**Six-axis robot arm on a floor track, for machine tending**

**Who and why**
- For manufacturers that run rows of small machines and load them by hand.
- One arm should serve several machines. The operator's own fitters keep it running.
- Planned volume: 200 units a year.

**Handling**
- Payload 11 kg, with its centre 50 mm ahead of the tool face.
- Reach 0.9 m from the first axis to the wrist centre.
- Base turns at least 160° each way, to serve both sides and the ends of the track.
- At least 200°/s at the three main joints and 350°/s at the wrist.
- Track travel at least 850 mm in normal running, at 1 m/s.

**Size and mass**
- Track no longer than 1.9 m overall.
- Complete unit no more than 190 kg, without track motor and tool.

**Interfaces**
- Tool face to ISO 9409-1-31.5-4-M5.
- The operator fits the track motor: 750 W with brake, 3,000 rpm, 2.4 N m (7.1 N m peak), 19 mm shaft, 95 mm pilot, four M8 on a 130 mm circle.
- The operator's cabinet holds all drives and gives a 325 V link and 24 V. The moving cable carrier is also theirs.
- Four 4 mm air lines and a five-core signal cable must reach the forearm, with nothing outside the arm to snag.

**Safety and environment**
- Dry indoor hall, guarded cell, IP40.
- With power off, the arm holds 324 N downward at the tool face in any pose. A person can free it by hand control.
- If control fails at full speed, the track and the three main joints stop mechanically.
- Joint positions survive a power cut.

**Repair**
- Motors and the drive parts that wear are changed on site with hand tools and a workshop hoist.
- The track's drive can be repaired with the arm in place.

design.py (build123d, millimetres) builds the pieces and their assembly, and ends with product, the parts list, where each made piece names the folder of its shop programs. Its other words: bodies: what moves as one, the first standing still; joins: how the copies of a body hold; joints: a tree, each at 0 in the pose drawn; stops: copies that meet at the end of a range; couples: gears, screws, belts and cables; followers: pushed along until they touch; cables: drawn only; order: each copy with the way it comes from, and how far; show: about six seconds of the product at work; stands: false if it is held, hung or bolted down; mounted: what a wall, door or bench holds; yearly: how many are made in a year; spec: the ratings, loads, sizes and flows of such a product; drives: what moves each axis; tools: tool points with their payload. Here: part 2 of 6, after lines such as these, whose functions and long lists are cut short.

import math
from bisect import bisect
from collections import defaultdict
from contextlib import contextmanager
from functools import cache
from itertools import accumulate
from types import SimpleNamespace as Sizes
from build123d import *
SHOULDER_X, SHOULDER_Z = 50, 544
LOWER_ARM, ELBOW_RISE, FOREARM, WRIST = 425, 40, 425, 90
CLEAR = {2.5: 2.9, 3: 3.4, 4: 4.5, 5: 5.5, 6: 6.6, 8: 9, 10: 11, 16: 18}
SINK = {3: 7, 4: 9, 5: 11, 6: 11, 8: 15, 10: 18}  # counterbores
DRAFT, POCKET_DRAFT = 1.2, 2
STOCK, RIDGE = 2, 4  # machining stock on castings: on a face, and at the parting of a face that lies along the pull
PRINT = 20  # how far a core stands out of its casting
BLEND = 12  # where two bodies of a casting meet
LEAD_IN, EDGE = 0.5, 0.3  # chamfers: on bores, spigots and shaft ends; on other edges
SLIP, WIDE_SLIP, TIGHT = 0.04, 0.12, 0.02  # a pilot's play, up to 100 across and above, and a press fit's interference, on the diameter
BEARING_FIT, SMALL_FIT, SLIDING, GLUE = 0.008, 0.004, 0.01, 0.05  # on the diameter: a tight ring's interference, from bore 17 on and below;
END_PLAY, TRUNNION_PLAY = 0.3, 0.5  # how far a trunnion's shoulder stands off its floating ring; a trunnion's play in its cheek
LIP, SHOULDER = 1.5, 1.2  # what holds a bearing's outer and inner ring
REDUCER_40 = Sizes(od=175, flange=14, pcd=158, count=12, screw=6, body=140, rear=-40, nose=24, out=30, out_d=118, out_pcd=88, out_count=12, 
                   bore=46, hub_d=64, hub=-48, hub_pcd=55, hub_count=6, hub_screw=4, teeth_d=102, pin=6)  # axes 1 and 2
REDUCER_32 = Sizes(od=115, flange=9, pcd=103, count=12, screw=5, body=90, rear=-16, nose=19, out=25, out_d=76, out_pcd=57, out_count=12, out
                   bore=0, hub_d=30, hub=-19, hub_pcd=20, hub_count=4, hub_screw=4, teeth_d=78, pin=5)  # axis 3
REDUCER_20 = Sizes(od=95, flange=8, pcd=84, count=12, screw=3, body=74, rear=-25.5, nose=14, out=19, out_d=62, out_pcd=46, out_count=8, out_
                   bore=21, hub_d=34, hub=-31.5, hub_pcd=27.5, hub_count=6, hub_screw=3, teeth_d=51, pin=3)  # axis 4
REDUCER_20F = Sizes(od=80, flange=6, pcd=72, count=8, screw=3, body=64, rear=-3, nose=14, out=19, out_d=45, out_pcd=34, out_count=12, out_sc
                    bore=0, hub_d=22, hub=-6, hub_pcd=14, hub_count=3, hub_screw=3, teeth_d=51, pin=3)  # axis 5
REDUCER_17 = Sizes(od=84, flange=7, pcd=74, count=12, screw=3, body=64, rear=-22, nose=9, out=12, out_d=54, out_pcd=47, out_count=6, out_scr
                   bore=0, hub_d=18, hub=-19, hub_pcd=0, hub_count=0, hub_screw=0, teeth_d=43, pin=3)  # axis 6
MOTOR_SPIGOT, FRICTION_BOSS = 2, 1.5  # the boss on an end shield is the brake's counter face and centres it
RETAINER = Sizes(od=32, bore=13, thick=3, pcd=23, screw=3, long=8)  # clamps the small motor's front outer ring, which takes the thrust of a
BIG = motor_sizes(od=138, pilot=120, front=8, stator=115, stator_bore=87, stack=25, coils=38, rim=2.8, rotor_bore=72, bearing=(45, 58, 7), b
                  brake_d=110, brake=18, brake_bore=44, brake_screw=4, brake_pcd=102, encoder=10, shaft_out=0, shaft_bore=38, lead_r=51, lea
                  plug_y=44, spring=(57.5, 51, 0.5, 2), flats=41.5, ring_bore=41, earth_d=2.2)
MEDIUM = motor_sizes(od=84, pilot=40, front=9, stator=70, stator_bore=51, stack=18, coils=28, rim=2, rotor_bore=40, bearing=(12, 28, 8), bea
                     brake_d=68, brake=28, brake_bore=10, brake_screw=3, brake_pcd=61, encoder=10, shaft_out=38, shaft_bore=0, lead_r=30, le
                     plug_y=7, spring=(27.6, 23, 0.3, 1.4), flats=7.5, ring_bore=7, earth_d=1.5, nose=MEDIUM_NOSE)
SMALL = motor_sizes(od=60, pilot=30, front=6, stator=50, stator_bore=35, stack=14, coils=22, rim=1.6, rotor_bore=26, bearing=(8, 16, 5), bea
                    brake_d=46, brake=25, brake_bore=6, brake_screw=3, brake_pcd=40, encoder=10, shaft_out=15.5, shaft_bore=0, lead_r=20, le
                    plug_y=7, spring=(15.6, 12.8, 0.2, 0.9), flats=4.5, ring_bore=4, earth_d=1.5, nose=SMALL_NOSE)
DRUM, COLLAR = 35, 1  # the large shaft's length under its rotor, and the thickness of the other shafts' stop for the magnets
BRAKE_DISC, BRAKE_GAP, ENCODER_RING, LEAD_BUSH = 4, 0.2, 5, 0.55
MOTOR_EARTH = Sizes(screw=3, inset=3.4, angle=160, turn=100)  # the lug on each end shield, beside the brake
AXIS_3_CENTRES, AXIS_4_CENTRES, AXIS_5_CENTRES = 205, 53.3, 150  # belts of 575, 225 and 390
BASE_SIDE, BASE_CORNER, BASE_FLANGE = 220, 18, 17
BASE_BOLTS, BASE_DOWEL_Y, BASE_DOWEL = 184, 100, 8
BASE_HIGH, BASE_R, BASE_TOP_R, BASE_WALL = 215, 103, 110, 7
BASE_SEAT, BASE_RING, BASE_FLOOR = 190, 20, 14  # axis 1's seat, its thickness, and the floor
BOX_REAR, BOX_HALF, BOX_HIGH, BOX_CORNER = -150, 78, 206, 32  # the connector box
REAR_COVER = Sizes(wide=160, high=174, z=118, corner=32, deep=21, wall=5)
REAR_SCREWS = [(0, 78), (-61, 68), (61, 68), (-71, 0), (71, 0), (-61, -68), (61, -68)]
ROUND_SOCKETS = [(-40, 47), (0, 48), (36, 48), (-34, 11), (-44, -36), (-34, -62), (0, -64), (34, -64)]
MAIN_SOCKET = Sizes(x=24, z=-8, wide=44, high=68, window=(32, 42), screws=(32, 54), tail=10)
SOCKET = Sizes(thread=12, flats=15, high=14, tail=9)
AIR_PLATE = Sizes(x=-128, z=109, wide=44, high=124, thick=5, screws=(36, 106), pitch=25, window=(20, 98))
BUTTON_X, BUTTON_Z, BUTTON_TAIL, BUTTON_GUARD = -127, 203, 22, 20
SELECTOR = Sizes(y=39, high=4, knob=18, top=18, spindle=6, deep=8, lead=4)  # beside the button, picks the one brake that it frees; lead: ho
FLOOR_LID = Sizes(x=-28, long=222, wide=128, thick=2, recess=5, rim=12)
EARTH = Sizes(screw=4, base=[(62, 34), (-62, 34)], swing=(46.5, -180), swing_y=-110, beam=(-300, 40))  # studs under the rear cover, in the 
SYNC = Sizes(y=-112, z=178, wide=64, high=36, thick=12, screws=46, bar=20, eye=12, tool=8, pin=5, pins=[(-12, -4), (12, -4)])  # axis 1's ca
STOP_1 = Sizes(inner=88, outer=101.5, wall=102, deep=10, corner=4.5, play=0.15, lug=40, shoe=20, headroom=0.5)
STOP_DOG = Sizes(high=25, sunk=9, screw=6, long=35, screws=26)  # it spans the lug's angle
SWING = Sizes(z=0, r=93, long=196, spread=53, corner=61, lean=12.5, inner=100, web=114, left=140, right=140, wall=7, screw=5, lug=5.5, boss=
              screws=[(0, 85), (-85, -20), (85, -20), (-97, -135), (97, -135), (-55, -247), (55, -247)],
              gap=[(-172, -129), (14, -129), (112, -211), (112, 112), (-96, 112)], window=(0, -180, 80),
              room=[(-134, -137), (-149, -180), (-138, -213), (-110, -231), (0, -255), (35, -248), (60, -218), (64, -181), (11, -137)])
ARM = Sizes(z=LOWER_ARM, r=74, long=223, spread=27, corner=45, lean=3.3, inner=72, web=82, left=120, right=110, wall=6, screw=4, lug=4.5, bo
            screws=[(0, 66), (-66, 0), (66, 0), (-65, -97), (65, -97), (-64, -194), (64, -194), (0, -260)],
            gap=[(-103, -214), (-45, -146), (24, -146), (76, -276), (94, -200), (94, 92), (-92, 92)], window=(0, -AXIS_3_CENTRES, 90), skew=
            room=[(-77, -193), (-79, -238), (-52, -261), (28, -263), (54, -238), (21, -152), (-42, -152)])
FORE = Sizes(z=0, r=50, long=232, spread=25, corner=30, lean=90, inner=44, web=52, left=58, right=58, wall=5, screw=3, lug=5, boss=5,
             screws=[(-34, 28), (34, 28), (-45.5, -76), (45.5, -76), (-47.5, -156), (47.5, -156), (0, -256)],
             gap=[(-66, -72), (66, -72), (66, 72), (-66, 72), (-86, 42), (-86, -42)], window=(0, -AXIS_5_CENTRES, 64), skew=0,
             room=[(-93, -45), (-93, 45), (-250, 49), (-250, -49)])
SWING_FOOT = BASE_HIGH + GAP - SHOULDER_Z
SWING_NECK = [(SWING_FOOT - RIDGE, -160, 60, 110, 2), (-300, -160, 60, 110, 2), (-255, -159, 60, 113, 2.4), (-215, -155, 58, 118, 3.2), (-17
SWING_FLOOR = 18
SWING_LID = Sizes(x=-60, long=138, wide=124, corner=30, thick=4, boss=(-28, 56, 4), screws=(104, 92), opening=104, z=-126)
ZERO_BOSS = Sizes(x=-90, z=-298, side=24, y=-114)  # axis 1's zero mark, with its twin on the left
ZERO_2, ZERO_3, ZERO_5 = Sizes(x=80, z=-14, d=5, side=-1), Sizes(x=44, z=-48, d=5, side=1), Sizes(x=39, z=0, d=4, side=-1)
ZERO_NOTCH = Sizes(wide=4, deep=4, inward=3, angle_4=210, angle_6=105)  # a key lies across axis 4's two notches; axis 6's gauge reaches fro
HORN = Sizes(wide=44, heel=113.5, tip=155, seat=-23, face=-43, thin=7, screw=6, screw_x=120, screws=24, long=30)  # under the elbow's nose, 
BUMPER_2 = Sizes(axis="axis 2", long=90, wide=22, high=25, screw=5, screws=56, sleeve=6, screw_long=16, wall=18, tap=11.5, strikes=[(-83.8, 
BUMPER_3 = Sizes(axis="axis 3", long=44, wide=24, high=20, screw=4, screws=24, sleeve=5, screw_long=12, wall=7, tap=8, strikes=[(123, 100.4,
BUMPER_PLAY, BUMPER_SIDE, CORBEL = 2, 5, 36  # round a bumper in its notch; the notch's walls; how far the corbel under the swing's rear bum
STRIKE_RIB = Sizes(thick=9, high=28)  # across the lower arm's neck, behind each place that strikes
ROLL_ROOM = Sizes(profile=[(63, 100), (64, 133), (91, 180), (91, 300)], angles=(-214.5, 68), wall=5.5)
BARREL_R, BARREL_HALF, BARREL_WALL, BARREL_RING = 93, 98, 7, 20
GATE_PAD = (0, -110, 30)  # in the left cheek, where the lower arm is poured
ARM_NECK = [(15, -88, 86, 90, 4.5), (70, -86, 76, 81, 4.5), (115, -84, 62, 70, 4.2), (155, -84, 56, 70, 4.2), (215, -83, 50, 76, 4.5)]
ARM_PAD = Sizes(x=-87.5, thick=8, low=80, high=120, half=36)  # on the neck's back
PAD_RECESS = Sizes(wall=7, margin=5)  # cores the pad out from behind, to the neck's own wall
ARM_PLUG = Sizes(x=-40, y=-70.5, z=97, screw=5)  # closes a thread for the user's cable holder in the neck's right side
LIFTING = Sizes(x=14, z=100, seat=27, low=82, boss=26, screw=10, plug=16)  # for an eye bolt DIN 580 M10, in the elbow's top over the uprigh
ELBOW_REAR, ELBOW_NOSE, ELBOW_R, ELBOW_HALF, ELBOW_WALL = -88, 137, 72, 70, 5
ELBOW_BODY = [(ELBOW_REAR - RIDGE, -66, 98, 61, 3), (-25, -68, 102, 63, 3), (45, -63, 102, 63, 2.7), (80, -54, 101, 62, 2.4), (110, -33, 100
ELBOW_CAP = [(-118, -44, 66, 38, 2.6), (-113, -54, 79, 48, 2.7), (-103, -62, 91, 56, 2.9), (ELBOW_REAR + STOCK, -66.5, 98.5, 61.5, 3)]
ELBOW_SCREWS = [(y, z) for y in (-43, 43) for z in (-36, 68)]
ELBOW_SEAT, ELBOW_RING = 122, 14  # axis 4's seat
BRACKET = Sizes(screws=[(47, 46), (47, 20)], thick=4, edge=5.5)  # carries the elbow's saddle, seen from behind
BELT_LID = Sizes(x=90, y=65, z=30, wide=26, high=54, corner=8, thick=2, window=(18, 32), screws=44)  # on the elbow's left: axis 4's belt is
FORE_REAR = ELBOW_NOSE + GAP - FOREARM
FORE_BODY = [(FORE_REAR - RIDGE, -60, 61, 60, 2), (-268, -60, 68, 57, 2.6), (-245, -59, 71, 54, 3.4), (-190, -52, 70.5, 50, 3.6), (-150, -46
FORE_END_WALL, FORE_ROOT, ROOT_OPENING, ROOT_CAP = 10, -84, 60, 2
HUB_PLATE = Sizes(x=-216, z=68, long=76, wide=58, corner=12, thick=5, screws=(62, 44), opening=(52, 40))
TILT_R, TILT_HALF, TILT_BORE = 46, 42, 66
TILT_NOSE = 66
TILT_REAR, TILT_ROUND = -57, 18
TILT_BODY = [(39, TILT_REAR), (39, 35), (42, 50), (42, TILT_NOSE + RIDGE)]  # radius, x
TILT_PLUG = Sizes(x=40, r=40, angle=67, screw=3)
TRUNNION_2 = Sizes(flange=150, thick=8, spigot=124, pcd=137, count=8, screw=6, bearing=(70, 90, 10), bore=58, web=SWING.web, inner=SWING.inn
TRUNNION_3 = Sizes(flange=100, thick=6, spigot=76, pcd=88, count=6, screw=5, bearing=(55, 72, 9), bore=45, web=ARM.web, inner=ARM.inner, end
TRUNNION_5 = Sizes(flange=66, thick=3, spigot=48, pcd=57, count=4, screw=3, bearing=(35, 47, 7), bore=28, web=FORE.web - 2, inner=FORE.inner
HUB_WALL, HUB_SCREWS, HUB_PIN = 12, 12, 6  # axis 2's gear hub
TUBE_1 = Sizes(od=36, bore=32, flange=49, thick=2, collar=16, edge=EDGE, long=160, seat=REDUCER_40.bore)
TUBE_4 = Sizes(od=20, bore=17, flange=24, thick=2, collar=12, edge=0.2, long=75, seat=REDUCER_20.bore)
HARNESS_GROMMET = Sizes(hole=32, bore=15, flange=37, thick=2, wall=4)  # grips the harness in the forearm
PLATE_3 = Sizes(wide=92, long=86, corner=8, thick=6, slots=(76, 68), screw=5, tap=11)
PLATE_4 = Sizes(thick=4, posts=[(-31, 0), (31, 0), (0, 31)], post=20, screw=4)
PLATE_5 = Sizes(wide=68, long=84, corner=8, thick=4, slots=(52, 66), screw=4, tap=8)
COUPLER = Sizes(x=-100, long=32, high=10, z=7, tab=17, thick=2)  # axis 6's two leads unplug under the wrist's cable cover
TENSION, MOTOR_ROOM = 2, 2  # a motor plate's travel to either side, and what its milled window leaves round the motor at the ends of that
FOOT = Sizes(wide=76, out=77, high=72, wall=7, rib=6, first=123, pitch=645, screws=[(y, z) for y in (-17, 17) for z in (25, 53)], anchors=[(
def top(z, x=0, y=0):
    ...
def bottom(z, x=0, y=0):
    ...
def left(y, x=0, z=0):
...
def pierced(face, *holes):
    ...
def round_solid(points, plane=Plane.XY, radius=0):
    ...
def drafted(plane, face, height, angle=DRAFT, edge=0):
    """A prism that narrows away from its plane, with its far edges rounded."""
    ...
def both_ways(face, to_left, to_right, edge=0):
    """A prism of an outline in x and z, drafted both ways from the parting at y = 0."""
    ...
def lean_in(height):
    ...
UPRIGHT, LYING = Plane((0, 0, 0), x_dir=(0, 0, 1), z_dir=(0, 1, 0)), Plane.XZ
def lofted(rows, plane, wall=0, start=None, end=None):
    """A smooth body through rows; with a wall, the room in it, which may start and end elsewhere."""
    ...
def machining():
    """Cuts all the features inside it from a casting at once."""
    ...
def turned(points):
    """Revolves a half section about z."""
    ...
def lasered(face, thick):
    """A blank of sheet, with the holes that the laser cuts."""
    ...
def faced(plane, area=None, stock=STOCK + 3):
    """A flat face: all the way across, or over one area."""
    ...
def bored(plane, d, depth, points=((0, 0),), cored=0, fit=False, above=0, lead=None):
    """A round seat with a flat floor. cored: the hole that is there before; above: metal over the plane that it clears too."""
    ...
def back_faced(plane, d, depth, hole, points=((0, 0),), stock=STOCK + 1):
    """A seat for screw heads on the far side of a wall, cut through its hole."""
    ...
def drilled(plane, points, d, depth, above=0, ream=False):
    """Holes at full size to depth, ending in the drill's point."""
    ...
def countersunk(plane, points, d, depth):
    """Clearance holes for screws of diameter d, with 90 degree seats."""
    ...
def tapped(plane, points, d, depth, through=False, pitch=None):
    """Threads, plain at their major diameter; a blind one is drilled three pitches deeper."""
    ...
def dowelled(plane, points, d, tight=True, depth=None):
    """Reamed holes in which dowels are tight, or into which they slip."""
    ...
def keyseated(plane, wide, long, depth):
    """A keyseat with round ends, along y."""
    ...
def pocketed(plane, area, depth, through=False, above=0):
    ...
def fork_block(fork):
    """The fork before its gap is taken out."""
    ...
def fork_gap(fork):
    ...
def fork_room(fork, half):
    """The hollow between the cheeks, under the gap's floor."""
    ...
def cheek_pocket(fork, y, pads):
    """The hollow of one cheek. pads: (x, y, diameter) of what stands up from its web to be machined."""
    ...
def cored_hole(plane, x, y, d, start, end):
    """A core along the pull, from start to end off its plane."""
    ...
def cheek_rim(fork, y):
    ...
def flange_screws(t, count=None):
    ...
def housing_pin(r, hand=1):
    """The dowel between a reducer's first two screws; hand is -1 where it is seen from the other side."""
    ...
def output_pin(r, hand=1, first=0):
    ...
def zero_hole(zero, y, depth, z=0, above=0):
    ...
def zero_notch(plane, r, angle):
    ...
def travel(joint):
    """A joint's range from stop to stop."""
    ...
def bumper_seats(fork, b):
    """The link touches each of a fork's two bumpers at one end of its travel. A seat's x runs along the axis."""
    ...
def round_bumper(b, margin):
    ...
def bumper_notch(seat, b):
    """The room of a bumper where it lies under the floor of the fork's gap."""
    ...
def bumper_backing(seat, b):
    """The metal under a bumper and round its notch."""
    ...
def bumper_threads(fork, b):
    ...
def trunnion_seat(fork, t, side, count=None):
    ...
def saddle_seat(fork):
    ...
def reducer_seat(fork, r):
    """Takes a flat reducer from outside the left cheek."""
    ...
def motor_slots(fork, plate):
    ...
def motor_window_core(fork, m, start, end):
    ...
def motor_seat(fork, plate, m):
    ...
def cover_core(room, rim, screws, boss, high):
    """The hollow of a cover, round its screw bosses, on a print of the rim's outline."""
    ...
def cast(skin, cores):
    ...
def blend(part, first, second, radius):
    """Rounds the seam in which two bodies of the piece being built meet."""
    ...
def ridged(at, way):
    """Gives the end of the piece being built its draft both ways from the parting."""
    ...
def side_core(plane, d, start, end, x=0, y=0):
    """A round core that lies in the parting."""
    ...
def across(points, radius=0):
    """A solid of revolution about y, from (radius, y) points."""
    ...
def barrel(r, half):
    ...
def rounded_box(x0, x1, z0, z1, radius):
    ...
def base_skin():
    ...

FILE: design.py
def base_outline():
    """The foot from above; its sides along the pull have their draft."""
    half, lean = BASE_SIDE / 2, lean_in(BASE_SIDE / 2)
    with BuildSketch() as sketch:
        Polygon((half + lean, 0), (half, half), (-half, half), (-half - lean, 0), (-half, -half), (half, -half), align=None)
        fillet([v for v in sketch.vertices() if abs(v.Y) > 1], BASE_CORNER)
    return sketch.face()


def box_trim():
    """Rounds the connector box's two upper edges."""
    with BuildSketch() as sketch:
        Polygon((BOX_HALF, -20), (BOX_HALF, BOX_HIGH - 3), (0, BOX_HIGH - 0.5), (-BOX_HALF, BOX_HIGH - 3), (-BOX_HALF, -20), align=None)
        fillet([v for v in sketch.vertices() if abs(v.X) > 1 and v.Y > 0], BOX_CORNER)
    return rear(0) * Solid.extrude(sketch.face(), (0, 0, 200))


@cache
def base_cores():
    r, inner, ring_z = REDUCER_40, BASE_R - BASE_WALL, BASE_SEAT - BASE_RING
    lid = FLOOR_LID
    with BuildPart() as core:
        add(round_solid([(0, BASE_FLOOR), (inner, BASE_FLOOR), (inner, ring_z - 12), (r.body / 2 + 8, ring_z), (r.body / 2 - STOCK, ring_z), (r.body / 2 - STOCK, BASE_SEAT + STOCK),
                         (STOP_1.wall - STOCK, BASE_SEAT + STOCK), (STOP_1.wall - STOCK, BASE_HIGH + PRINT), (0, BASE_HIGH + PRINT)]))
        add(both_ways(rounded_box(BOX_REAR + 12, -50, BASE_FLOOR, ring_z - 4, 8), BOX_HALF - 7, BOX_HALF - 7, edge=5))
        add(both_ways(rounded_box(BOX_REAR + 12, -BASE_TOP_R - 3, 100, BOX_HIGH - 9, 8), BOX_HALF - 22, BOX_HALF - 22, edge=5))
        add(both_ways(rounded_box(BOX_REAR - PRINT, BOX_REAR + 24, REAR_COVER.z - 68, REAR_COVER.z + 68, 5), 55, 55, edge=4))
        add(both_ways(rounded_box(lid.x - lid.long / 2 + lid.rim, lid.x + lid.long / 2 - lid.rim - 8, -PRINT, BASE_FLOOR + 12, 5), lid.wide / 2 - lid.rim, lid.wide / 2 - lid.rim, edge=4))
        add(drafted(right(-BOX_HALF + 14, AIR_PLATE.x, AIR_PLATE.z), oblong(*AIR_PLATE.window, 8), 26, POCKET_DRAFT))
    return [core.part]


def floor_screws():
    return [(x, y) for x in row(3, 88) for y in row(2, FLOOR_LID.wide - FLOOR_LID.rim)]


def air_screws():
    return [(x, y) for x in row(2, AIR_PLATE.screws[0]) for y in row(3, AIR_PLATE.screws[1] / 2)]


def slider_swing():
    """How far axis 1's slider is pushed to either side, and the angle that it spans."""
    return travel("axis 1")[1] / 2, 360 - STOP_1.lug - travel("axis 1")[1]


def ring_sector(inner, outer, start, end, radius=0, square_start=False):
    """A part of a ring between two angles, with its corners rounded."""
    angles = start, (start + end) / 2, end
    with BuildSketch() as sketch:
        with BuildLine():
            for r in (inner, outer):
                ThreePointArc(*(polar(r, a) for a in angles))
            for a in (start, end):
                Line(polar(inner, a), polar(outer, a))
        make_face()
        if radius:
            fillet([v for v in sketch.vertices() if not (square_start and Vector(v).get_angle(Vector(polar(1, start))) < 1)], radius)
    face = sketch.face()
    return face if face.normal_at().Z > 0 else -face


def dog_outline(grown=0):
    s, half = STOP_1, STOP_1.lug / 2 + math.degrees(grown / STOP_1.inner)
    return ring_sector(s.inner + s.play - grown, s.outer - s.play + grown, -half, half, s.corner + grown)


def dog_screws():
    return [polar((STOP_1.inner + STOP_1.outer) / 2, a) for a in row(2, STOP_DOG.screws)]


def make_base():
    r, lid, s = REDUCER_40, FLOOR_LID, STOP_1
    bolts = corners(BASE_BOLTS, BASE_BOLTS)
    with BuildPart() as part, machining():
        add(cast(base_skin(), base_cores()))
        faced(bottom(0), stock=STOCK + 4)
        pocketed(bottom(0, lid.x), oblong(lid.long + 1, lid.wide + 1, 24), lid.recess)
        tapped(bottom(lid.recess, lid.x), floor_screws(), 4, BASE_FLOOR, through=True)
        drilled(bottom(0), bolts, CLEAR[16], BASE_FLANGE + 5)
        back_faced(bottom(0), 26, BASE_FLANGE, CLEAR[16], bolts, stock=4)
        dowelled(bottom(0), [(0, -BASE_DOWEL_Y), (0, BASE_DOWEL_Y)], 10, False, BASE_DOWEL + 1)
        faced(top(BASE_HIGH))
        bored(top(BASE_HIGH), 2 * STOP_1.wall, BASE_HIGH - BASE_SEAT - STOCK - 1, cored=2 * (STOP_1.wall - STOCK), lead=LEAD_IN)
        bored(top(BASE_SEAT), 2 * STOP_1.wall, 0, cored=r.body - 2 * STOCK, above=STOCK + 1)
        bored(top(BASE_SEAT), r.body, BASE_RING + 1, cored=r.body - 2 * STOCK, fit=True)
        tapped(top(BASE_SEAT), ring(r.pcd, r.count), r.screw, 13)
        dowelled(top(BASE_SEAT), housing_pin(r), r.pin)
        pocketed(top(BASE_SEAT), ring_sector(s.inner, s.outer, s.lug / 2, 360 - s.lug / 2, s.corner), s.deep)
        bored(top(BUTTON_Z, BUTTON_X), 22, 0, [(0, 0), (0, SELECTOR.y)], above=4)
        tapped(top(BUTTON_Z, BUTTON_X), [(0, 0), (0, SELECTOR.y)], 16, 9, through=True, pitch=1)
        faced(rear(BOX_REAR))
        tapped(rear(BOX_REAR, 0, REAR_COVER.z), REAR_SCREWS, 4, 10)
        tapped(rear(BOX_REAR, 0, REAR_COVER.z), EARTH.base, EARTH.screw, 15, through=True)
        air, pad = right(-BOX_HALF - 2, AIR_PLATE.x, AIR_PLATE.z), right(SYNC.y, 0, SYNC.z)
        faced(air, oblong(AIR_PLATE.wide + 6, AIR_PLATE.high + 6, 7), STOCK + 1)
        tapped(air, air_screws(), 3, 6)
        faced(pad, oblong(SYNC.wide + 6, SYNC.high + 6, 7), STOCK + 1)
        tapped(pad, sync_screws(), 6, 9.5)
        dowelled(pad, SYNC.pins, SYNC.pin)
    return part.part


def rear_cover_skin():
    c = REAR_COVER
    return drafted(top(-STOCK), oblong(c.wide, c.high, c.corner), c.deep + STOCK, POCKET_DRAFT, 4)


def rear_cover_cores():
    c = REAR_COVER
    rim = oblong(c.wide - 2 * c.wall, c.high - 2 * c.wall, c.corner - c.wall)
    return [cover_core(drafted(top(-STOCK), rim, c.deep + STOCK - c.wall, POCKET_DRAFT, 3), rim, REAR_SCREWS, disc(14), c.deep)]


def make_rear_cover():
    c, m = REAR_COVER, MAIN_SOCKET
    with BuildPart() as part, machining():
        add(cast(rear_cover_skin(), rear_cover_cores()))
        faced(bottom(0))
        bored(top(c.deep), 8, 4, REAR_SCREWS)
        drilled(top(c.deep - 4), REAR_SCREWS, CLEAR[4], c.deep - 3.5)
        pocketed(top(c.deep, m.x, m.z), oblong(*m.window, 6), c.wall + 0.5, through=True)
        tapped(top(c.deep, m.x, m.z), corners(*m.screws), 3, c.wall, through=True)
        tapped(top(c.deep), ROUND_SOCKETS, SOCKET.thread, c.wall, through=True, pitch=1)
    return part.part


# ---------------------------------------------------------------- swing (origin on axis 2)
def corbel():
    """Carries the rear bumper where it overhangs the swing's back."""
    b, seat, edge = BUMPER_2, bumper_seats(SWING, BUMPER_2)[0], BUMPER_2.wide / 2 + 1
    side = [seat.from_local_coords((0, y, z)) for y, z in ((-edge, STOCK), (-edge, -b.sleeve), (-edge / 2, -CORBEL), (0, -CORBEL), (0, STOCK))]
    return both_ways(outline([(p.X, p.Z) for p in side]), b.long / 2, b.long / 2)


@cache
def swing_skin():
    pads = [(0, 0, TRUNNION_2.flange + 2)]
    with BuildPart() as part:
        add(block := fork_block(SWING))
        add(neck := lofted(SWING_NECK, UPRIGHT))
        blend(part, block, neck, BLEND)
        ridged((0, 0, SWING_FOOT - RIDGE + 0.1), (0, 0, -1))
        for side, plane in ((1, left), (-1, right)):
            add(drafted(plane(side * 85, ZERO_BOSS.x, ZERO_BOSS.z), oblong(ZERO_BOSS.side + 3, ZERO_BOSS.side + 3, 6), STOCK - 85 - ZERO_BOSS.y, 3))
        add(corbel())
        add(cheek_pocket(SWING, SWING.left, pads), mode=Mode.SUBTRACT)
        add(cheek_pocket(SWING, -SWING.right, pads), mode=Mode.SUBTRACT)
    return part.part


@cache
def swing_cores():
    floor, axis_1, lid, b, seats = SWING_FOOT + SWING_FLOOR, top(0, -SHOULDER_X), SWING_LID, BUMPER_2, bumper_seats(SWING, BUMPER_2)
    with BuildPart() as core:
        add(fork_gap(SWING).cut(drafted(top(lid.z - 10), oblong(lid.long + 4, lid.wide + 4, lid.corner, lid.x), 10, 5), drafted(seats[1].offset(-b.wall), round_bumper(b, BUMPER_SIDE), b.wall, 10)))
        add(bumper_notch(seats[0], b))
        add(lofted(SWING_NECK[:-1], UPRIGHT, 11, start=floor + STOCK, end=-205))
        add(fork_room(SWING, SWING.inner + 3).cut(*(bumper_backing(seat, b) for seat in seats)))
        add(side_core(axis_1, 56, SWING_FOOT - PRINT, floor + 10))
        add(side_core(axis_1, lid.opening, -150, -110))
        for side in (1, -1):
            add(cored_hole(cheek_plane(SWING, side * 90), *SWING.window, 0, 35))
            add(cored_hole(cheek_plane(SWING, side * 90), 0, 0, TRUNNION_2.spigot - 2 * STOCK, 0, 35))
    return [core.part]


def zero_marks():
    return right(ZERO_BOSS.y, ZERO_BOSS.x, ZERO_BOSS.z), left(-ZERO_BOSS.y, ZERO_BOSS.x, ZERO_BOSS.z)


def make_swing():
    r, lid, foot = REDUCER_40, SWING_LID, bottom(SWING_FOOT, -SHOULDER_X)
    with BuildPart() as part, machining():
        add(cast(swing_skin(), swing_cores()))
        faced(foot)
        bored(foot, r.out_d + slip(r.out_d), 3, cored=56, fit=True)
        bored(foot.offset(-3), 60, SWING_FLOOR, cored=56)
        back_faced(foot, r.out_pcd + 14, SWING_FLOOR, 60)
        drilled(foot.offset(-3), ring(r.out_pcd, r.out_count), CLEAR[r.out_screw], SWING_FLOOR - 2)
        dowelled(foot.offset(-3), output_pin(r, -1), r.pin)
        pocketed(foot, dog_outline(SLIP / 2), STOP_DOG.sunk)
        tapped(foot.offset(-STOP_DOG.sunk), dog_screws(), STOP_DOG.screw, SWING_FLOOR + STOCK - STOP_DOG.sunk, through=True)
        cheek_rim(SWING, SWING.left)
        trunnion_seat(SWING, TRUNNION_2, 1, HUB_SCREWS)
        dowelled(cheek_plane(SWING, SWING.web), ring(TRUNNION_2.pcd, 2), HUB_PIN)
        cheek_rim(SWING, -SWING.right)
        trunnion_seat(SWING, TRUNNION_2, -1)
        zero_hole(ZERO_2, SWING.web - STOCK, SWING.web - SWING.inner, above=STOCK + 1)
        saddle_seat(SWING)
        bored(cheek_plane(SWING, EARTH.swing_y), 17, 0, [EARTH.swing], above=STOCK + 1)
        tapped(cheek_plane(SWING, EARTH.swing_y), [EARTH.swing], EARTH.screw, 10, through=True)
        for mark in zero_marks():
            faced(mark, oblong(ZERO_BOSS.side + 6, ZERO_BOSS.side + 6, 7), STOCK + 1)
            tapped(mark, [(0, 0)], 5, 10)
        tapped(top(lid.z), corners(*lid.screws, lid.x), 4, 14, through=True)
        bumper_threads(SWING, BUMPER_2)
    return part.part


# ---------------------------------------------------------------- lower arm (origin on axis 2)
SEAT_2 = BARREL_HALF - REDUCER_40.out


@cache
def lower_arm_skin():
    motor_pads = [(x, y, 18) for x, y in motor_slots(ARM, PLATE_3)]
    with BuildPart() as part:
        add(hub := barrel(BARREL_R, BARREL_HALF + STOCK))
        add(neck := lofted(ARM_NECK, UPRIGHT))
        blend(part, hub, neck, BLEND)
        add(block := fork_block(ARM))
        blend(part, block, neck, BLEND)
        add(both_ways(rounded_box(ARM_PAD.x, ARM_PAD.x + ARM_PAD.thick, ARM_PAD.low, ARM_PAD.high, 3), ARM_PAD.half, ARM_PAD.half, edge=1.5))
        add(cheek_pocket(ARM, ARM.left, [(0, 0, REDUCER_32.od + 1), GATE_PAD, *motor_pads]), mode=Mode.SUBTRACT)
        add(cheek_pocket(ARM, -ARM.right, [(0, 0, TRUNNION_3.flange + 2)]), mode=Mode.SUBTRACT)
    return part.part


def roll_rooms(wall=0):
    """What the forearm sweeps as it rolls, folded to either end of axis 3."""
    (_, start), *_, (_, end) = ROLL_ROOM.profile
    room = round_solid([(0, start), *((r + wall, x) for r, x in ROLL_ROOM.profile), (0, end)], front(0, 0, ELBOW_RISE))
    return [Pos(0, 0, LOWER_ARM) * Rot(0, angle, 0) * room for angle in ROLL_ROOM.angles]


def strike_ribs():
    r = STRIKE_RIB
    return [both_ways(oblong(2 * r.high, r.thick + 2 * lean_in(BARREL_R), 4, x, z), BARREL_R, BARREL_R) for x, z, _ in BUMPER_2.strikes]


def pad_recess():
    p, r = ARM_PAD, PAD_RECESS
    return both_ways(rounded_box(p.x + r.wall, p.x + r.wall + PRINT, p.low + r.margin, p.high - r.margin, 4), p.half - r.margin, p.half - r.margin, edge=3)


@cache
def lower_arm_cores():
    r, t, inner = REDUCER_40, TRUNNION_2, BARREL_R - BARREL_WALL - 1
    ring_y, end = SEAT_2 - BARREL_RING, BARREL_HALF + PRINT
    shoulder, walls, seats = t.bearing[1] / 2 - 5, roll_rooms(ROLL_ROOM.wall), bumper_seats(ARM, BUMPER_3)
    between_cheeks = both_ways(rounded_box(-BARREL_R - PRINT, BARREL_R, BARREL_R, LOWER_ARM, 5), ARM.inner - 1, ARM.inner - 1)
    with BuildPart() as core:
        add(across([(0, -end), (shoulder - 1, -end), (shoulder, -BARREL_HALF + 13), (inner - 4, -BARREL_HALF + 10), (inner, -BARREL_HALF + 15), (inner + 1, 0), (inner, ring_y - 5), (inner - 5, ring_y),
                    (r.body / 2 - STOCK, ring_y), (r.body / 2 - STOCK, SEAT_2 + STOCK), (r.od / 2 - STOCK, SEAT_2 + STOCK), (r.od / 2 - STOCK, end), (0, end)]))
        neck = lofted(ARM_NECK, UPRIGHT, 7, start=40, end=LOWER_ARM - 225)
        add(neck.cut(across([(0, ring_y - 1), (BARREL_R - 3, ring_y - 1), (BARREL_R - 3, end), (0, end)]), *strike_ribs(), *walls))
        add(pad_recess())
        add(fork_room(ARM, ARM.inner + 1).cut(*walls, *(bumper_backing(seat, BUMPER_3) for seat in seats)))
        add(fork_gap(ARM))
        add([room & between_cheeks for room in roll_rooms()])
        add([bumper_notch(seat, BUMPER_3) for seat in seats])
        add(motor_window_core(ARM, MEDIUM, 65, 95))
        add(cored_hole(cheek_plane(ARM, -65), *ARM.window[:2], ARM.window[2] + 1, 0, 30))
        for side, d in ((1, REDUCER_32.body), (-1, TRUNNION_3.spigot)):
            add(cored_hole(cheek_plane(ARM, side * 65), 0, 0, d - 2 * STOCK, 0, 30))
    return [core.part]


def support_bearing_seat(t, relief=4 + END_PLAY):
    end, (_, od, wide) = right(-t.end), t.bearing
    bored(end, od - BEARING_FIT, wide, cored=od - 12, fit=True)
    bored(end.offset(-wide), od - 4, relief, cored=od - 12)


def make_lower_arm():
    r = REDUCER_40
    with BuildPart() as part, machining():
        add(cast(lower_arm_skin(), lower_arm_cores()))
        bored(left(BARREL_HALF), 2 * BARREL_R + 4, 0, cored=r.od - 8, above=STOCK + 0.5)
        bored(left(BARREL_HALF), r.od + 0.6, r.out, cored=r.body - 2 * STOCK - 2, lead=LEAD_IN)
        bored(left(SEAT_2), r.body, BARREL_RING + 2, cored=r.body - 2 * STOCK - 2, fit=True)
        tapped(left(SEAT_2), ring(r.pcd, r.count), r.screw, 13)
        dowelled(left(SEAT_2), housing_pin(r), r.pin)
        bored(right(-BARREL_HALF), 2 * BARREL_R + 4, 0, cored=76, above=STOCK + 0.5)
        support_bearing_seat(TRUNNION_2)
        zero_hole(ZERO_2, BARREL_HALF, ZERO_2.d)
        bored(plug := right(ARM_PLUG.y, ARM_PLUG.x, ARM_PLUG.z), SINK[ARM_PLUG.screw], 0, above=5)
        tapped(plug, [(0, 0)], ARM_PLUG.screw, 8, through=True)
        cheek_rim(ARM, ARM.left)
        reducer_seat(ARM, REDUCER_32)
        motor_seat(ARM, PLATE_3, MEDIUM)
        zero_hole(ZERO_3, ARM.web - STOCK, ARM.web - ARM.inner, ARM.z, STOCK + 1)
        cheek_rim(ARM, -ARM.right)
        trunnion_seat(ARM, TRUNNION_3, -1)
        saddle_seat(ARM)
        bumper_threads(ARM, BUMPER_3)
    return part.part


# ---------------------------------------------------------------- elbow housing (origin on axis 3)
OUTPUT_3 = ARM.web - REDUCER_32.out + REDUCER_32.flange  # the reducer's output face, in y
WALL_3 = 9
PIN_OUT_3 = 5  # how far the output's dowel stands out, so that it passes between the lower arm's cheeks
RELIEF_3 = 7.5  # behind the trunnion's bearing, right through the wall


@cache
def elbow_skin():
    lid = BELT_LID
    with BuildPart() as part:
        add(body := lofted(ELBOW_BODY, LYING))
        add(hub := barrel(ELBOW_R, ELBOW_HALF + STOCK))
        blend(part, body, hub, BLEND / 2)
        ridged((ELBOW_NOSE + RIDGE - 0.1, 0, 0), (1, 0, 0))
        ridged((ELBOW_REAR - RIDGE + 0.1, 0, 0), (-1, 0, 0))
        add(drafted(left(lid.y - 14, lid.x, lid.z), oblong(lid.wide + 2, lid.high + 2, lid.corner), 14 + STOCK, 3))
    return part.part


@cache
def elbow_cores():
    r, axis_4, ring_x = REDUCER_20, front(0, 0, ELBOW_RISE), ELBOW_SEAT - ELBOW_RING
    hollow, bosses = OUTPUT_3 - WALL_3 - STOCK, ELBOW_SCREWS + [(-x, z) for x, z in BRACKET.screws]
    with BuildPart() as core:
        add(lofted([*ELBOW_BODY[:-2], (ring_x, *ELBOW_BODY[-2][1:])], LYING, ELBOW_WALL + 0.5, start=ELBOW_REAR - PRINT))
        add(across([(0, -hollow), (ELBOW_R - 8, -hollow), (ELBOW_R - 8, hollow), (0, hollow)], 6))
        add([round_solid([(0, -PRINT - 1), (7, -PRINT - 1), (7, 12), (4, 16), (0, 16)], front(ELBOW_REAR, y, z)) for y, z in bosses], mode=Mode.SUBTRACT)
        add([Solid.extrude(front(ELBOW_REAR - PRINT - 1) * oblong(20, 12, 0, math.copysign(abs(y) + 10, y), z), (PRINT + 13, 0, 0)) for y, z in bosses], mode=Mode.SUBTRACT)
        add(drafted(bottom(LIFTING.z, LIFTING.x), disc(LIFTING.boss + 8), LIFTING.z - LIFTING.low, 12, 2), mode=Mode.SUBTRACT)
        add(drafted(right(OUTPUT_3), disc(REDUCER_32.out_d), OUTPUT_3 - hollow, 10), mode=Mode.SUBTRACT)  # the boss on which axis 3's output screws seat
        add(side_core(axis_4, r.body - 2 * STOCK, ring_x - 10, ELBOW_NOSE + PRINT))
        add(cored_hole(left(30), 0, 0, 37, 0, ELBOW_HALF + PRINT - 30))
        add(cored_hole(right(-30), 0, 0, TRUNNION_3.bearing[1] - 8, 0, ELBOW_HALF + PRINT - 30))
    return [core.part]


def belt_lid_screws():
    return [(0, y) for y in row(2, BELT_LID.screws)]

def horn_screws():
    return [(HORN.screw_x, y) for y in row(2, HORN.screws)]


def make_elbow_housing():
    r, g, nose, gear = REDUCER_20, REDUCER_32, front(ELBOW_NOSE, 0, ELBOW_RISE), left(ELBOW_HALF)
    with BuildPart() as part, machining():
        add(cast(elbow_skin(), elbow_cores()))
        faced(gear)
        bored(gear, g.out_d + SLIP, ELBOW_HALF - OUTPUT_3, cored=33, fit=True)
        bored(left(OUTPUT_3), 40, 20, cored=33)
        back_faced(gear, g.out_pcd + 10, ELBOW_HALF - OUTPUT_3 + WALL_3, 40, stock=8)
        drilled(left(OUTPUT_3), ring(g.out_pcd, g.out_count), CLEAR[g.out_screw], WALL_3 + 1)
        dowelled(left(OUTPUT_3), output_pin(g, -1, 180), g.pin, depth=WALL_3 + 1)
        zero_hole(ZERO_3, ELBOW_HALF, ZERO_3.d)
        faced(pad := left(BELT_LID.y, BELT_LID.x, BELT_LID.z), oblong(BELT_LID.wide + 4, BELT_LID.high + 4, BELT_LID.corner), STOCK + 1)
        pocketed(pad, oblong(*BELT_LID.window, 6), 16, through=True)
        tapped(pad, belt_lid_screws(), 3, 7)
        faced(right(-ELBOW_HALF))
        support_bearing_seat(TRUNNION_3, RELIEF_3)
        faced(nose)
        bored(nose, r.od + 1, ELBOW_NOSE - ELBOW_SEAT, cored=r.body - 2 * STOCK, lead=LEAD_IN)
        bored(front(ELBOW_SEAT, 0, ELBOW_RISE), r.body, ELBOW_RING + 1, cored=r.body - 2 * STOCK, fit=True)
        tapped(front(ELBOW_SEAT, 0, ELBOW_RISE), ring(r.pcd, r.count), r.screw, 9.5)
        dowelled(front(ELBOW_SEAT, 0, ELBOW_RISE), housing_pin(r), r.pin)
        zero_notch(nose, ELBOW_BODY[-1][3], ZERO_NOTCH.angle_4)
        faced(rear(ELBOW_REAR))
        tapped(rear(ELBOW_REAR), ELBOW_SCREWS + BRACKET.screws, 4, 9)
        bored(eye := top(LIFTING.z, LIFTING.x), LIFTING.seat, 0, above=STOCK + 1)
        tapped(eye, [(0, 0)], LIFTING.screw, LIFTING.z - LIFTING.low, through=True)
        faced(bottom(HORN.seat), rounded_box(HORN.heel - LEAD_IN, ELBOW_NOSE + 10, -HORN.wide / 2 - 8, HORN.wide / 2 + 8, 7.5), 12)
        tapped(bottom(HORN.seat), horn_screws(), HORN.screw, 11.5)
    return part.part


def elbow_cover_skin():
    """z runs from its rim to its crown."""
    return rear(ELBOW_REAR).location.inverse() * lofted(ELBOW_CAP, LYING)


def elbow_cover_cores():
    room = rear(ELBOW_REAR).location.inverse() * lofted([(x + 4, *rest) for x, *rest in ELBOW_CAP], LYING, 4.5, end=ELBOW_REAR + STOCK + 1)
    _, low, high, half, _ = ELBOW_CAP[-1]
    bosses = [(y + math.copysign(3, y), z) for y, z in ELBOW_SCREWS]
    return [cover_core(room, oblong(2 * half - 10, high - low - 10, 38, 0, (low + high) / 2), bosses, slot(22, 15), 30)]


def make_elbow_cover():
    with BuildPart() as part, machining():
        add(cast(elbow_cover_skin(), elbow_cover_cores()))
        faced(bottom(0))
        bored(top(9), SINK[4], 0, ELBOW_SCREWS, above=21)
        drilled(top(9), ELBOW_SCREWS, CLEAR[4], 9.5)
    return part.part


# ---------------------------------------------------------------- forearm (origin in the wrist centre)
@cache
def forearm_skin():
    motor_pads = [(x, y, 13) for x, y in motor_slots(FORE, PLATE_5)]
    with BuildPart() as part:
        add(block := fork_block(FORE))
        add(body := lofted(FORE_BODY, LYING))
        blend(part, block, body, BLEND / 2)
        ridged((FORE_REAR - RIDGE + 0.1, 0, 0), (-1, 0, 0))
        add(cheek_pocket(FORE, FORE.left, [(0, 0, REDUCER_20F.od - 2), *motor_pads]), mode=Mode.SUBTRACT)
        add(cheek_pocket(FORE, -FORE.right, [(0, 0, TRUNNION_5.flange)]), mode=Mode.SUBTRACT)
    return part.part


@cache
def forearm_cores():
    h = HUB_PLATE
    with BuildPart() as core:
        add(fork_gap(FORE).cut(drafted(front(FORE_ROOT - 6), disc(ROOT_OPENING + 21), 6, 10)))
        add(fork_room(FORE, FORE.inner))
        add(lofted(FORE_BODY[1:], LYING, 8) & both_ways(rounded_box(FORE_REAR, 0, 30, h.z, 5), FORE.inner - 1, FORE.inner - 1))
        add(side_core(front(0), 76, FORE_REAR + FORE_END_WALL + STOCK, -230))
        add(side_core(front(0), 27, FORE_REAR - PRINT, -230))
        add(side_core(front(0), ROOT_OPENING, -110, -70))
        add(both_ways(rounded_box(h.x - h.opening[0] / 2, h.x + h.opening[0] / 2, 20, h.z + PRINT, 8), h.opening[1] / 2, h.opening[1] / 2, edge=6))
        add(motor_window_core(FORE, SMALL, 38, 60))
        add(cored_hole(cheek_plane(FORE, -38), *FORE.window[:2], FORE.window[2] + 1, 0, 22))
        for side, d in ((1, REDUCER_20F.body), (-1, TRUNNION_5.spigot)):
            add(cored_hole(cheek_plane(FORE, side * 38), 0, 0, d - 2 * STOCK, 0, 22))
    return [core.part]


def root_screws():
    return ring(ROOT_OPENING + 10, 4, 45)


def coupler_screws():
    return [(COUPLER.x, z) for z in row(2, 2 * COUPLER.tab)]


def make_forearm():
    r, h, end = REDUCER_20, HUB_PLATE, rear(FORE_REAR)
    with BuildPart() as part, machining():
        add(cast(forearm_skin(), forearm_cores()))
        cheek_rim(FORE, FORE.left)
        reducer_seat(FORE, REDUCER_20F)
        motor_seat(FORE, PLATE_5, SMALL)
        cheek_rim(FORE, -FORE.right)
        trunnion_seat(FORE, TRUNNION_5, -1)
        zero_hole(ZERO_5, FORE.web - STOCK, FORE.web - FORE.inner, above=STOCK + 1)
        tapped(right(STOCK - FORE.web), coupler_screws(), 3, FORE.web - FORE.inner, through=True)
        faced(end)
        bored(end, r.out_d + SLIP, 2, cored=27, fit=True)
        bored(end.offset(-2), HARNESS_GROMMET.flange + 1, FORE_END_WALL - 2 - HARNESS_GROMMET.wall, cored=27)
        bored(end.offset(HARNESS_GROMMET.wall - FORE_END_WALL), HARNESS_GROMMET.hole, FORE_END_WALL - 2, cored=27)
        back_faced(end, r.out_pcd + 8, FORE_END_WALL, HARNESS_GROMMET.hole)
        drilled(end.offset(-2), ring(r.out_pcd, r.out_count), CLEAR[r.out_screw], FORE_END_WALL - 1)
        dowelled(end.offset(-2), output_pin(r, -1, 180), r.pin)
        zero_notch(end, FORE_BODY[0][3], 180 - ZERO_NOTCH.angle_4)
        faced(top(h.z))
        tapped(top(h.z, h.x), corners(*h.screws), 3, 12, through=True)
        tapped(front(FORE_ROOT), root_screws(), 3, 12, through=True)
    return part.part


# ---------------------------------------------------------------- tilt housing (origin in the wrist centre)
OUTPUT_5 = FORE.web - REDUCER_20F.out + REDUCER_20F.flange
WALL_5 = 4


@cache
def tilt_skin():
    with BuildPart() as part:
        add(round_solid([(0, TILT_REAR), *TILT_BODY, (0, TILT_BODY[-1][1])], front(0).rotated((90, 0, 0))))
        fillet([e for e in part.edges().filter_by(GeomType.CIRCLE) if e.arc_center.X < 0], TILT_ROUND)
        body = part.solid()
        add(hub := barrel(TILT_R, TILT_HALF + STOCK))
        blend(part, body, hub, BLEND / 6)
        ridged((TILT_NOSE + RIDGE - 0.1, 0, 0), (1, 0, 0))
        ridged((TILT_REAR + 0.1, 0, 0), (-1, 0, 0))
    return part.part


@cache
def tilt_cores():
    end, seat = TILT_REAR + 6, TILT_NOSE + REDUCER_17.rear
    with BuildPart() as core:
        add(round_solid([(0, end), (TILT_BORE / 2, end), (TILT_BORE / 2, seat - 6), (30, seat - 2), (30, TILT_NOSE + PRINT), (0, TILT_NOSE + PRINT)], front(0)))
        fillet(core.edges().filter_by(GeomType.CIRCLE).sort_by(Axis.X)[0], TILT_ROUND - 6)
        add(cored_hole(right(-15), 0, 0, TRUNNION_5.bearing[1] - 8, 0, TILT_HALF + PRINT - 15))
    return [core.part]


def tilt_plug():
    way = Vector(0, *polar(1, TILT_PLUG.angle))
    return Plane(way * TILT_PLUG.r + (TILT_PLUG.x, 0, 0), x_dir=(1, 0, 0), z_dir=way)


def make_tilt_housing():
    r, g, gear, cable = REDUCER_17, REDUCER_20F, left(TILT_HALF), right(-TILT_HALF)
    with BuildPart() as part, machining():
        add(cast(tilt_skin(), tilt_cores()))
        faced(gear)
        bored(gear, g.out_d + SLIP, TILT_HALF - OUTPUT_5, fit=True)
        drilled(left(OUTPUT_5), ring(g.out_pcd, g.out_count), CLEAR[g.out_screw], WALL_5 + 1)
        dowelled(left(OUTPUT_5), output_pin(g, -1, 180), g.pin, depth=WALL_5 + 1)
        faced(cable)
        support_bearing_seat(TRUNNION_5)
        zero_hole(ZERO_5, TILT_HALF, ZERO_5.d)
        bored(right(OUTPUT_5 - WALL_5), g.out_pcd + 7, 0, above=OUTPUT_5 - WALL_5 + TILT_HALF - TRUNNION_5.bearing[2])
        faced(front(TILT_NOSE))
        bored(front(TILT_NOSE), r.body, 7 - r.rear, cored=60, fit=True)
        tapped(front(TILT_NOSE), ring(r.pcd, r.count), r.screw, 9.5)
        dowelled(front(TILT_NOSE), housing_pin(r), r.pin)
        zero_notch(front(TILT_NOSE), TILT_BODY[-1][0], ZERO_NOTCH.angle_6)
        tapped(tilt_plug().offset(0.5), [(0, 0)], TILT_PLUG.screw, TILT_PLUG.r + 1 - REDUCER_17.body / 2, through=True)
    return part.part


# ---------------------------------------------------------------- the track's feet (origin on the floor, at the beam)
def foot_skin():
    f = FOOT
    with BuildPart() as part:
        add(drafted(top(-STOCK), rounded_box(-f.out, STOCK + 1.5, -f.wide / 2, f.wide / 2, 3), f.high + STOCK))
        add(Solid.extrude(right(f.wide) * outline([(-f.out - 1, f.wall), (-f.wall - 1, f.high + 1), (-f.out - 1, f.high + 1)]), (0, -2 * f.wide, 0)), mode=Mode.SUBTRACT)
        add(drafted(bottom(f.high + 1), rounded_box(-f.out - 15, -f.wall + 1, f.rib - f.wide / 2 - 1.5, f.wide / 2 - f.rib + 1.5, 7), f.high + 1 - f.wall, POCKET_DRAFT, 3), mode=Mode.SUBTRACT)
        add(drafted(top(f.wall - 1), oblong(f.out - f.wall, f.rib, 2, 2 - (f.out + f.wall) / 2), f.rib + 1, POCKET_DRAFT, 1.5))
    return part.part


def make_foot():
    f = FOOT
    with BuildPart() as part:
        add(foot_skin())
        faced(bottom(0))
        drilled(bottom(0), f.anchors, CLEAR[10], f.wall + 1)
        faced(front(0))
        drilled(front(0), f.screws, CLEAR[8], f.wall + 2)
        bored(rear(-f.wall + 1), 17, 0, f.screws, cored=CLEAR[8], above=5)
    return part.part


# ================================================================ motors
def tie_screws(m):
    return ring(m.tie_pcd, 4, 45)


def brake_screws(m):
    return ring(m.brake_pcd, 3, 60)


def retainer_screws():
    return ring(RETAINER.pcd, 3)


def earth_spot(m):
    return polar(m.od / 2 - MOTOR_EARTH.inset, MOTOR_EARTH.angle)


def journal_d(bearing):
    """A shaft that is tight in its bearing's inner ring."""
    return bearing[0] + (BEARING_FIT if bearing[0] >= 17 else SMALL_FIT)


def floating_seat(bearing):
    """A motor's outer rings slide in their seats, and a wave washer preloads them."""
    bore, od, wide = bearing
    return bore, od + SLIDING, wide


def friction_d(m):
    return m.brake_pcd - 7


def shaft_end(m):
    return m.ring_front - ENCODER_RING - 0.5


def spacer_seat(m):
    """The front face of the front bearing's inner ring."""
    return m.bearing[2] - m.front


def washer_seat(m):
    return m.shaft_out + m.nose.gap


def flat(radius, z0, z1, depth, side):
    """A flat on a shaft, toward +x or -x."""
    faced((front if side > 0 else rear)(side * (radius - depth), 0, (z0 + z1) / 2), oblong(min(2 * radius, 16) + 12, z1 - z0, 5), depth + 0.5)


def disc_flats(m):
    for side in (1, -1):
        flat(m.brake_bore / 2, m.ring_front - 6, m.friction + 0.5, (m.brake_bore - m.flats) / 2, side)


def make_motor_housing(m):
    bore, coils, pilot, (_, od, wide) = (m.stator + GLUE) / 2, m.stator / 2 - m.rim, (m.pilot - slip(m.pilot)) / 2, floating_seat(m.bearing)
    mouth = m.stator_bore / 2 + 1.5 if m.shaft_bore else od / 2 - LIP
    seat = [(mouth, -m.front)] if m.shaft_bore else [(od / 2, -m.front, EDGE), (od / 2, wide - m.front), (mouth, wide - m.front)]
    with BuildPart() as part:
        turned([(mouth, MOTOR_SPIGOT), (pilot, MOTOR_SPIGOT, LEAD_IN), (pilot, 0), (m.od / 2, 0, EDGE), (m.od / 2, m.housing_rear, EDGE), (bore, m.housing_rear, EDGE),
                (bore, m.stack_front), (coils, m.stack_front), (coils, -m.front), *seat])
        for end in (top(0), bottom(m.housing_rear)):
            drilled(end, tie_screws(m), CLEAR[m.tie], 1 - m.housing_rear / 2)
        if m is SMALL:
            tapped(top(MOTOR_SPIGOT), retainer_screws(), RETAINER.screw, MOTOR_SPIGOT + m.front, through=True)
    return part.part


def make_bearing_retainer():
    r = RETAINER
    with BuildPart() as part:
        lasered(pierced(disc(r.od), disc(r.bore)), r.thick)
        countersunk(top(r.thick), retainer_screws(), r.screw, r.thick + 0.5)
    return part.part


def make_end_shield(m):
    spigot, (_, od, wide), back = (m.stator + GLUE - slip(m.stator)) / 2, floating_seat(m.bearing), bottom(m.shield_rear)
    boss, lip, floor = (friction_d(m) - SLIP) / 2, m.spring[1] / 2, m.shield_front - wide - m.spring[3]
    with BuildPart() as part:
        turned([(od / 2, m.shield_front, EDGE), (spigot, m.shield_front, LEAD_IN), (spigot, m.housing_rear), (m.od / 2, m.housing_rear, EDGE), (m.od / 2, m.shield_rear, EDGE),
                (boss, m.shield_rear), (boss, m.friction, EDGE), (lip, m.friction), (lip, floor), (od / 2, floor)])
        drilled(back, tie_screws(m), CLEAR[m.tie], m.shield + 0.5)
        drilled(back, [(m.lead_r, 0)], round(m.lead_d + 2 * LEAD_BUSH, 1), m.shield + MOTOR_SPIGOT + 0.5)
        tapped(back, brake_screws(m), m.brake_screw, m.shield + MOTOR_SPIGOT, through=True)
        tapped(back, [earth_spot(m)], MOTOR_EARTH.screw, m.shield, through=True)
    return part.part


def shaft_tail(m):
    """The half section from the rear bearing's shoulder to the encoder ring's seat."""
    journal, shoulder, behind = journal_d(m.bearing) / 2, m.bearing[0] / 2 + SHOULDER, m.shield_front - m.bearing[2]
    tail, seat = (m.brake_bore - SLIP) / 2, (m.ring_bore - SLIP / 2) / 2
    return [(shoulder, m.shield_front), (journal, m.shield_front), (journal, behind, 0.2), (tail, behind), (tail, m.ring_front, EDGE), (seat, m.ring_front), (seat, shaft_end(m), EDGE)]


def make_motor_shaft(m):
    n, journal, shoulder = m.nose, journal_d(m.bearing) / 2, m.bearing[0] / 2 + SHOULDER
    seat, collar = (m.rotor_bore - GLUE) / 2, m.rotor_bore / 2 + 1.5
    with BuildPart() as part:
        turned([(0, m.shaft_out), (journal, m.shaft_out, LEAD_IN), (journal, -m.front), (shoulder, -m.front), (shoulder, m.stack_front + COLLAR), (collar, m.stack_front + COLLAR, EDGE), (collar, m.stack_front),
                (seat, m.stack_front), (seat, m.stack_rear, LEAD_IN), (shoulder, m.stack_rear), *shaft_tail(m), (0, shaft_end(m))])
        keyseated(front(journal, 0, n.key_z), n.key[0], n.key[2], n.seat)
        disc_flats(m)
        tapped(top(m.shaft_out), [(0, 0)], n.screw, n.tap)
    return part.part


def make_large_motor_shaft():
    """Hollow, and screwed to its reducer's input."""
    m, r = BIG, REDUCER_40
    face, recess, seat, collar = r.hub - r.rear, (r.hub_d + SLIP) / 2, (m.rotor_bore - GLUE) / 2, m.rotor_bore / 2 + 1.5
    with BuildPart() as part:
        turned([(m.shaft_bore / 2, face, LEAD_IN), (recess, face), (recess, face + 2, EDGE), (collar, face + 2, EDGE), (collar, m.stack_front), (seat, m.stack_front), (seat, face - DRUM, LEAD_IN),
                (m.bearing[0] / 2 + SHOULDER, face - DRUM), *shaft_tail(m), (m.shaft_bore / 2, shaft_end(m), EDGE)])
        drilled(top(face), ring(r.hub_pcd, r.hub_count, 30), CLEAR[r.hub_screw], DRUM + 0.5)
        disc_flats(m)
    return part.part


def make_medium_motor_shaft():
    return make_motor_shaft(MEDIUM)


def make_small_motor_shaft():
    return make_motor_shaft(SMALL)


def make_large_motor_housing():
    return make_motor_housing(BIG)


def make_medium_motor_housing():
    return make_motor_housing(MEDIUM)


def make_small_motor_housing():
    return make_motor_housing(SMALL)


def make_large_end_shield():
    return make_end_shield(BIG)


def make_medium_end_shield():
    return make_end_shield(MEDIUM)


def make_small_end_shield():
    return make_end_shield(SMALL)


def motor_plate(face, m, plate, slots, *openings):
    """Carries a motor at its origin; the slots tension the belt."""
    wide = CLEAR[plate.screw]
    with BuildPart() as part:
        lasered(pierced(face, disc(m.pilot + 0.2), *openings, *(slot(wide + 2 * TENSION, wide, x, y, 90) for x, y in slots)), plate.thick)
        tapped(top(plate.thick), tie_screws(m), m.tie, plate.thick, through=True)
    return part.part


def make_axis_3_motor_plate():
    return motor_plate(oblong(PLATE_3.wide, PLATE_3.long, PLATE_3.corner), MEDIUM, PLATE_3, corners(*PLATE_3.slots))


def make_axis_4_motor_plate():
    posts = [(x, y + AXIS_4_CENTRES) for x, y in PLATE_4.posts]
    face = hull([(0, 0, SMALL.od / 2 + 2), *((x, y, 8.5) for x, y in sorted(posts, reverse=True))])
    return motor_plate(face, SMALL, PLATE_4, posts, disc(TUBE_4.od + 2 * TENSION + 2, 0, AXIS_4_CENTRES))


def make_axis_5_motor_plate():
    return motor_plate(oblong(PLATE_5.wide, PLATE_5.long, PLATE_5.corner), SMALL, PLATE_5, corners(*PLATE_5.slots))


# ================================================================ hub and trunnions (z = 0 on the cheek's web), and cable tubes
def make_gear_hub():
    t, r = TRUNNION_2, REDUCER_40
    face, spigot, recess, room = t.end - t.web, (t.spigot - slip(t.spigot)) / 2, (r.out_d + slip(r.out_d)) / 2, r.out_pcd / 2 + 8
    with BuildPart() as part:
        turned([(r.bore / 2, face + HUB_WALL, LEAD_IN), (room, face + HUB_WALL), (room, t.thick, LEAD_IN), (t.flange / 2, t.thick, LEAD_IN), (t.flange / 2, 0, EDGE), (spigot, 0),
                (spigot, face - 3, LEAD_IN), (recess, face - 3, LEAD_IN), (recess, face), (r.bore / 2, face, LEAD_IN)])
        drilled(top(t.thick), flange_screws(t, HUB_SCREWS), CLEAR[t.screw], t.thick + 0.5)
        dowelled(top(t.thick), ring(t.pcd, 2), HUB_PIN, False, t.thick + 0.5)
        drilled(top(face + HUB_WALL), ring(r.out_pcd, r.out_count), CLEAR[r.out_screw], HUB_WALL + 0.5)
        dowelled(top(face + HUB_WALL), output_pin(r), r.pin, depth=HUB_WALL + 0.5)
    return part.part


def make_trunnion(t):
    """Its bearing centres it before its screws are tightened, and floats on it, so it does not strain the reducer opposite."""
    spigot, journal, through, seat = (t.spigot - TRUNNION_PLAY) / 2, (t.bearing[0] - SLIDING) / 2, t.inner - t.web, t.end - t.web
    with BuildPart() as part:
        turned([(t.bore / 2, t.thick, 2), (t.flange / 2, t.thick, LEAD_IN), (t.flange / 2, 0, EDGE), (spigot, 0), (spigot, through, LEAD_IN), (journal + 1.5, through), (journal + 1.5, seat + END_PLAY),
                (journal, seat + END_PLAY), (journal, seat - t.bearing[2], LEAD_IN), (t.bore / 2, seat - t.bearing[2], 1)])
        drilled(top(t.thick), flange_screws(t), CLEAR[t.screw], t.thick + 0.5)
    return part.part


def make_axis_2_trunnion():
    return make_trunnion(TRUNNION_2)


def make_axis_3_trunnion():
    return make_trunnion(TRUNNION_3)


def make_axis_5_trunnion():
    return make_trunnion(TRUNNION_5)


def make_cable_tube(t):
    """Lines a spinning shaft. Its flange lies on the reducer's output at z = 0."""
    collar, end = (t.seat - GLUE) / 2, t.thick - t.long
    with BuildPart() as part:
        turned([(t.bore / 2, t.thick, 1), (t.flange / 2, t.thick, EDGE), (t.flange / 2, 0), (collar, 0), (collar, -t.collar, t.edge), (t.od / 2, -t.collar), (t.od / 2, end, EDGE), (t.bore / 2, end, LEAD_IN)])
    return part.part


def make_axis_1_cable_tube():
    return make_cable_tube(TUBE_1)


def make_axis_4_cable_tube():
    return make_cable_tube(TUBE_4)
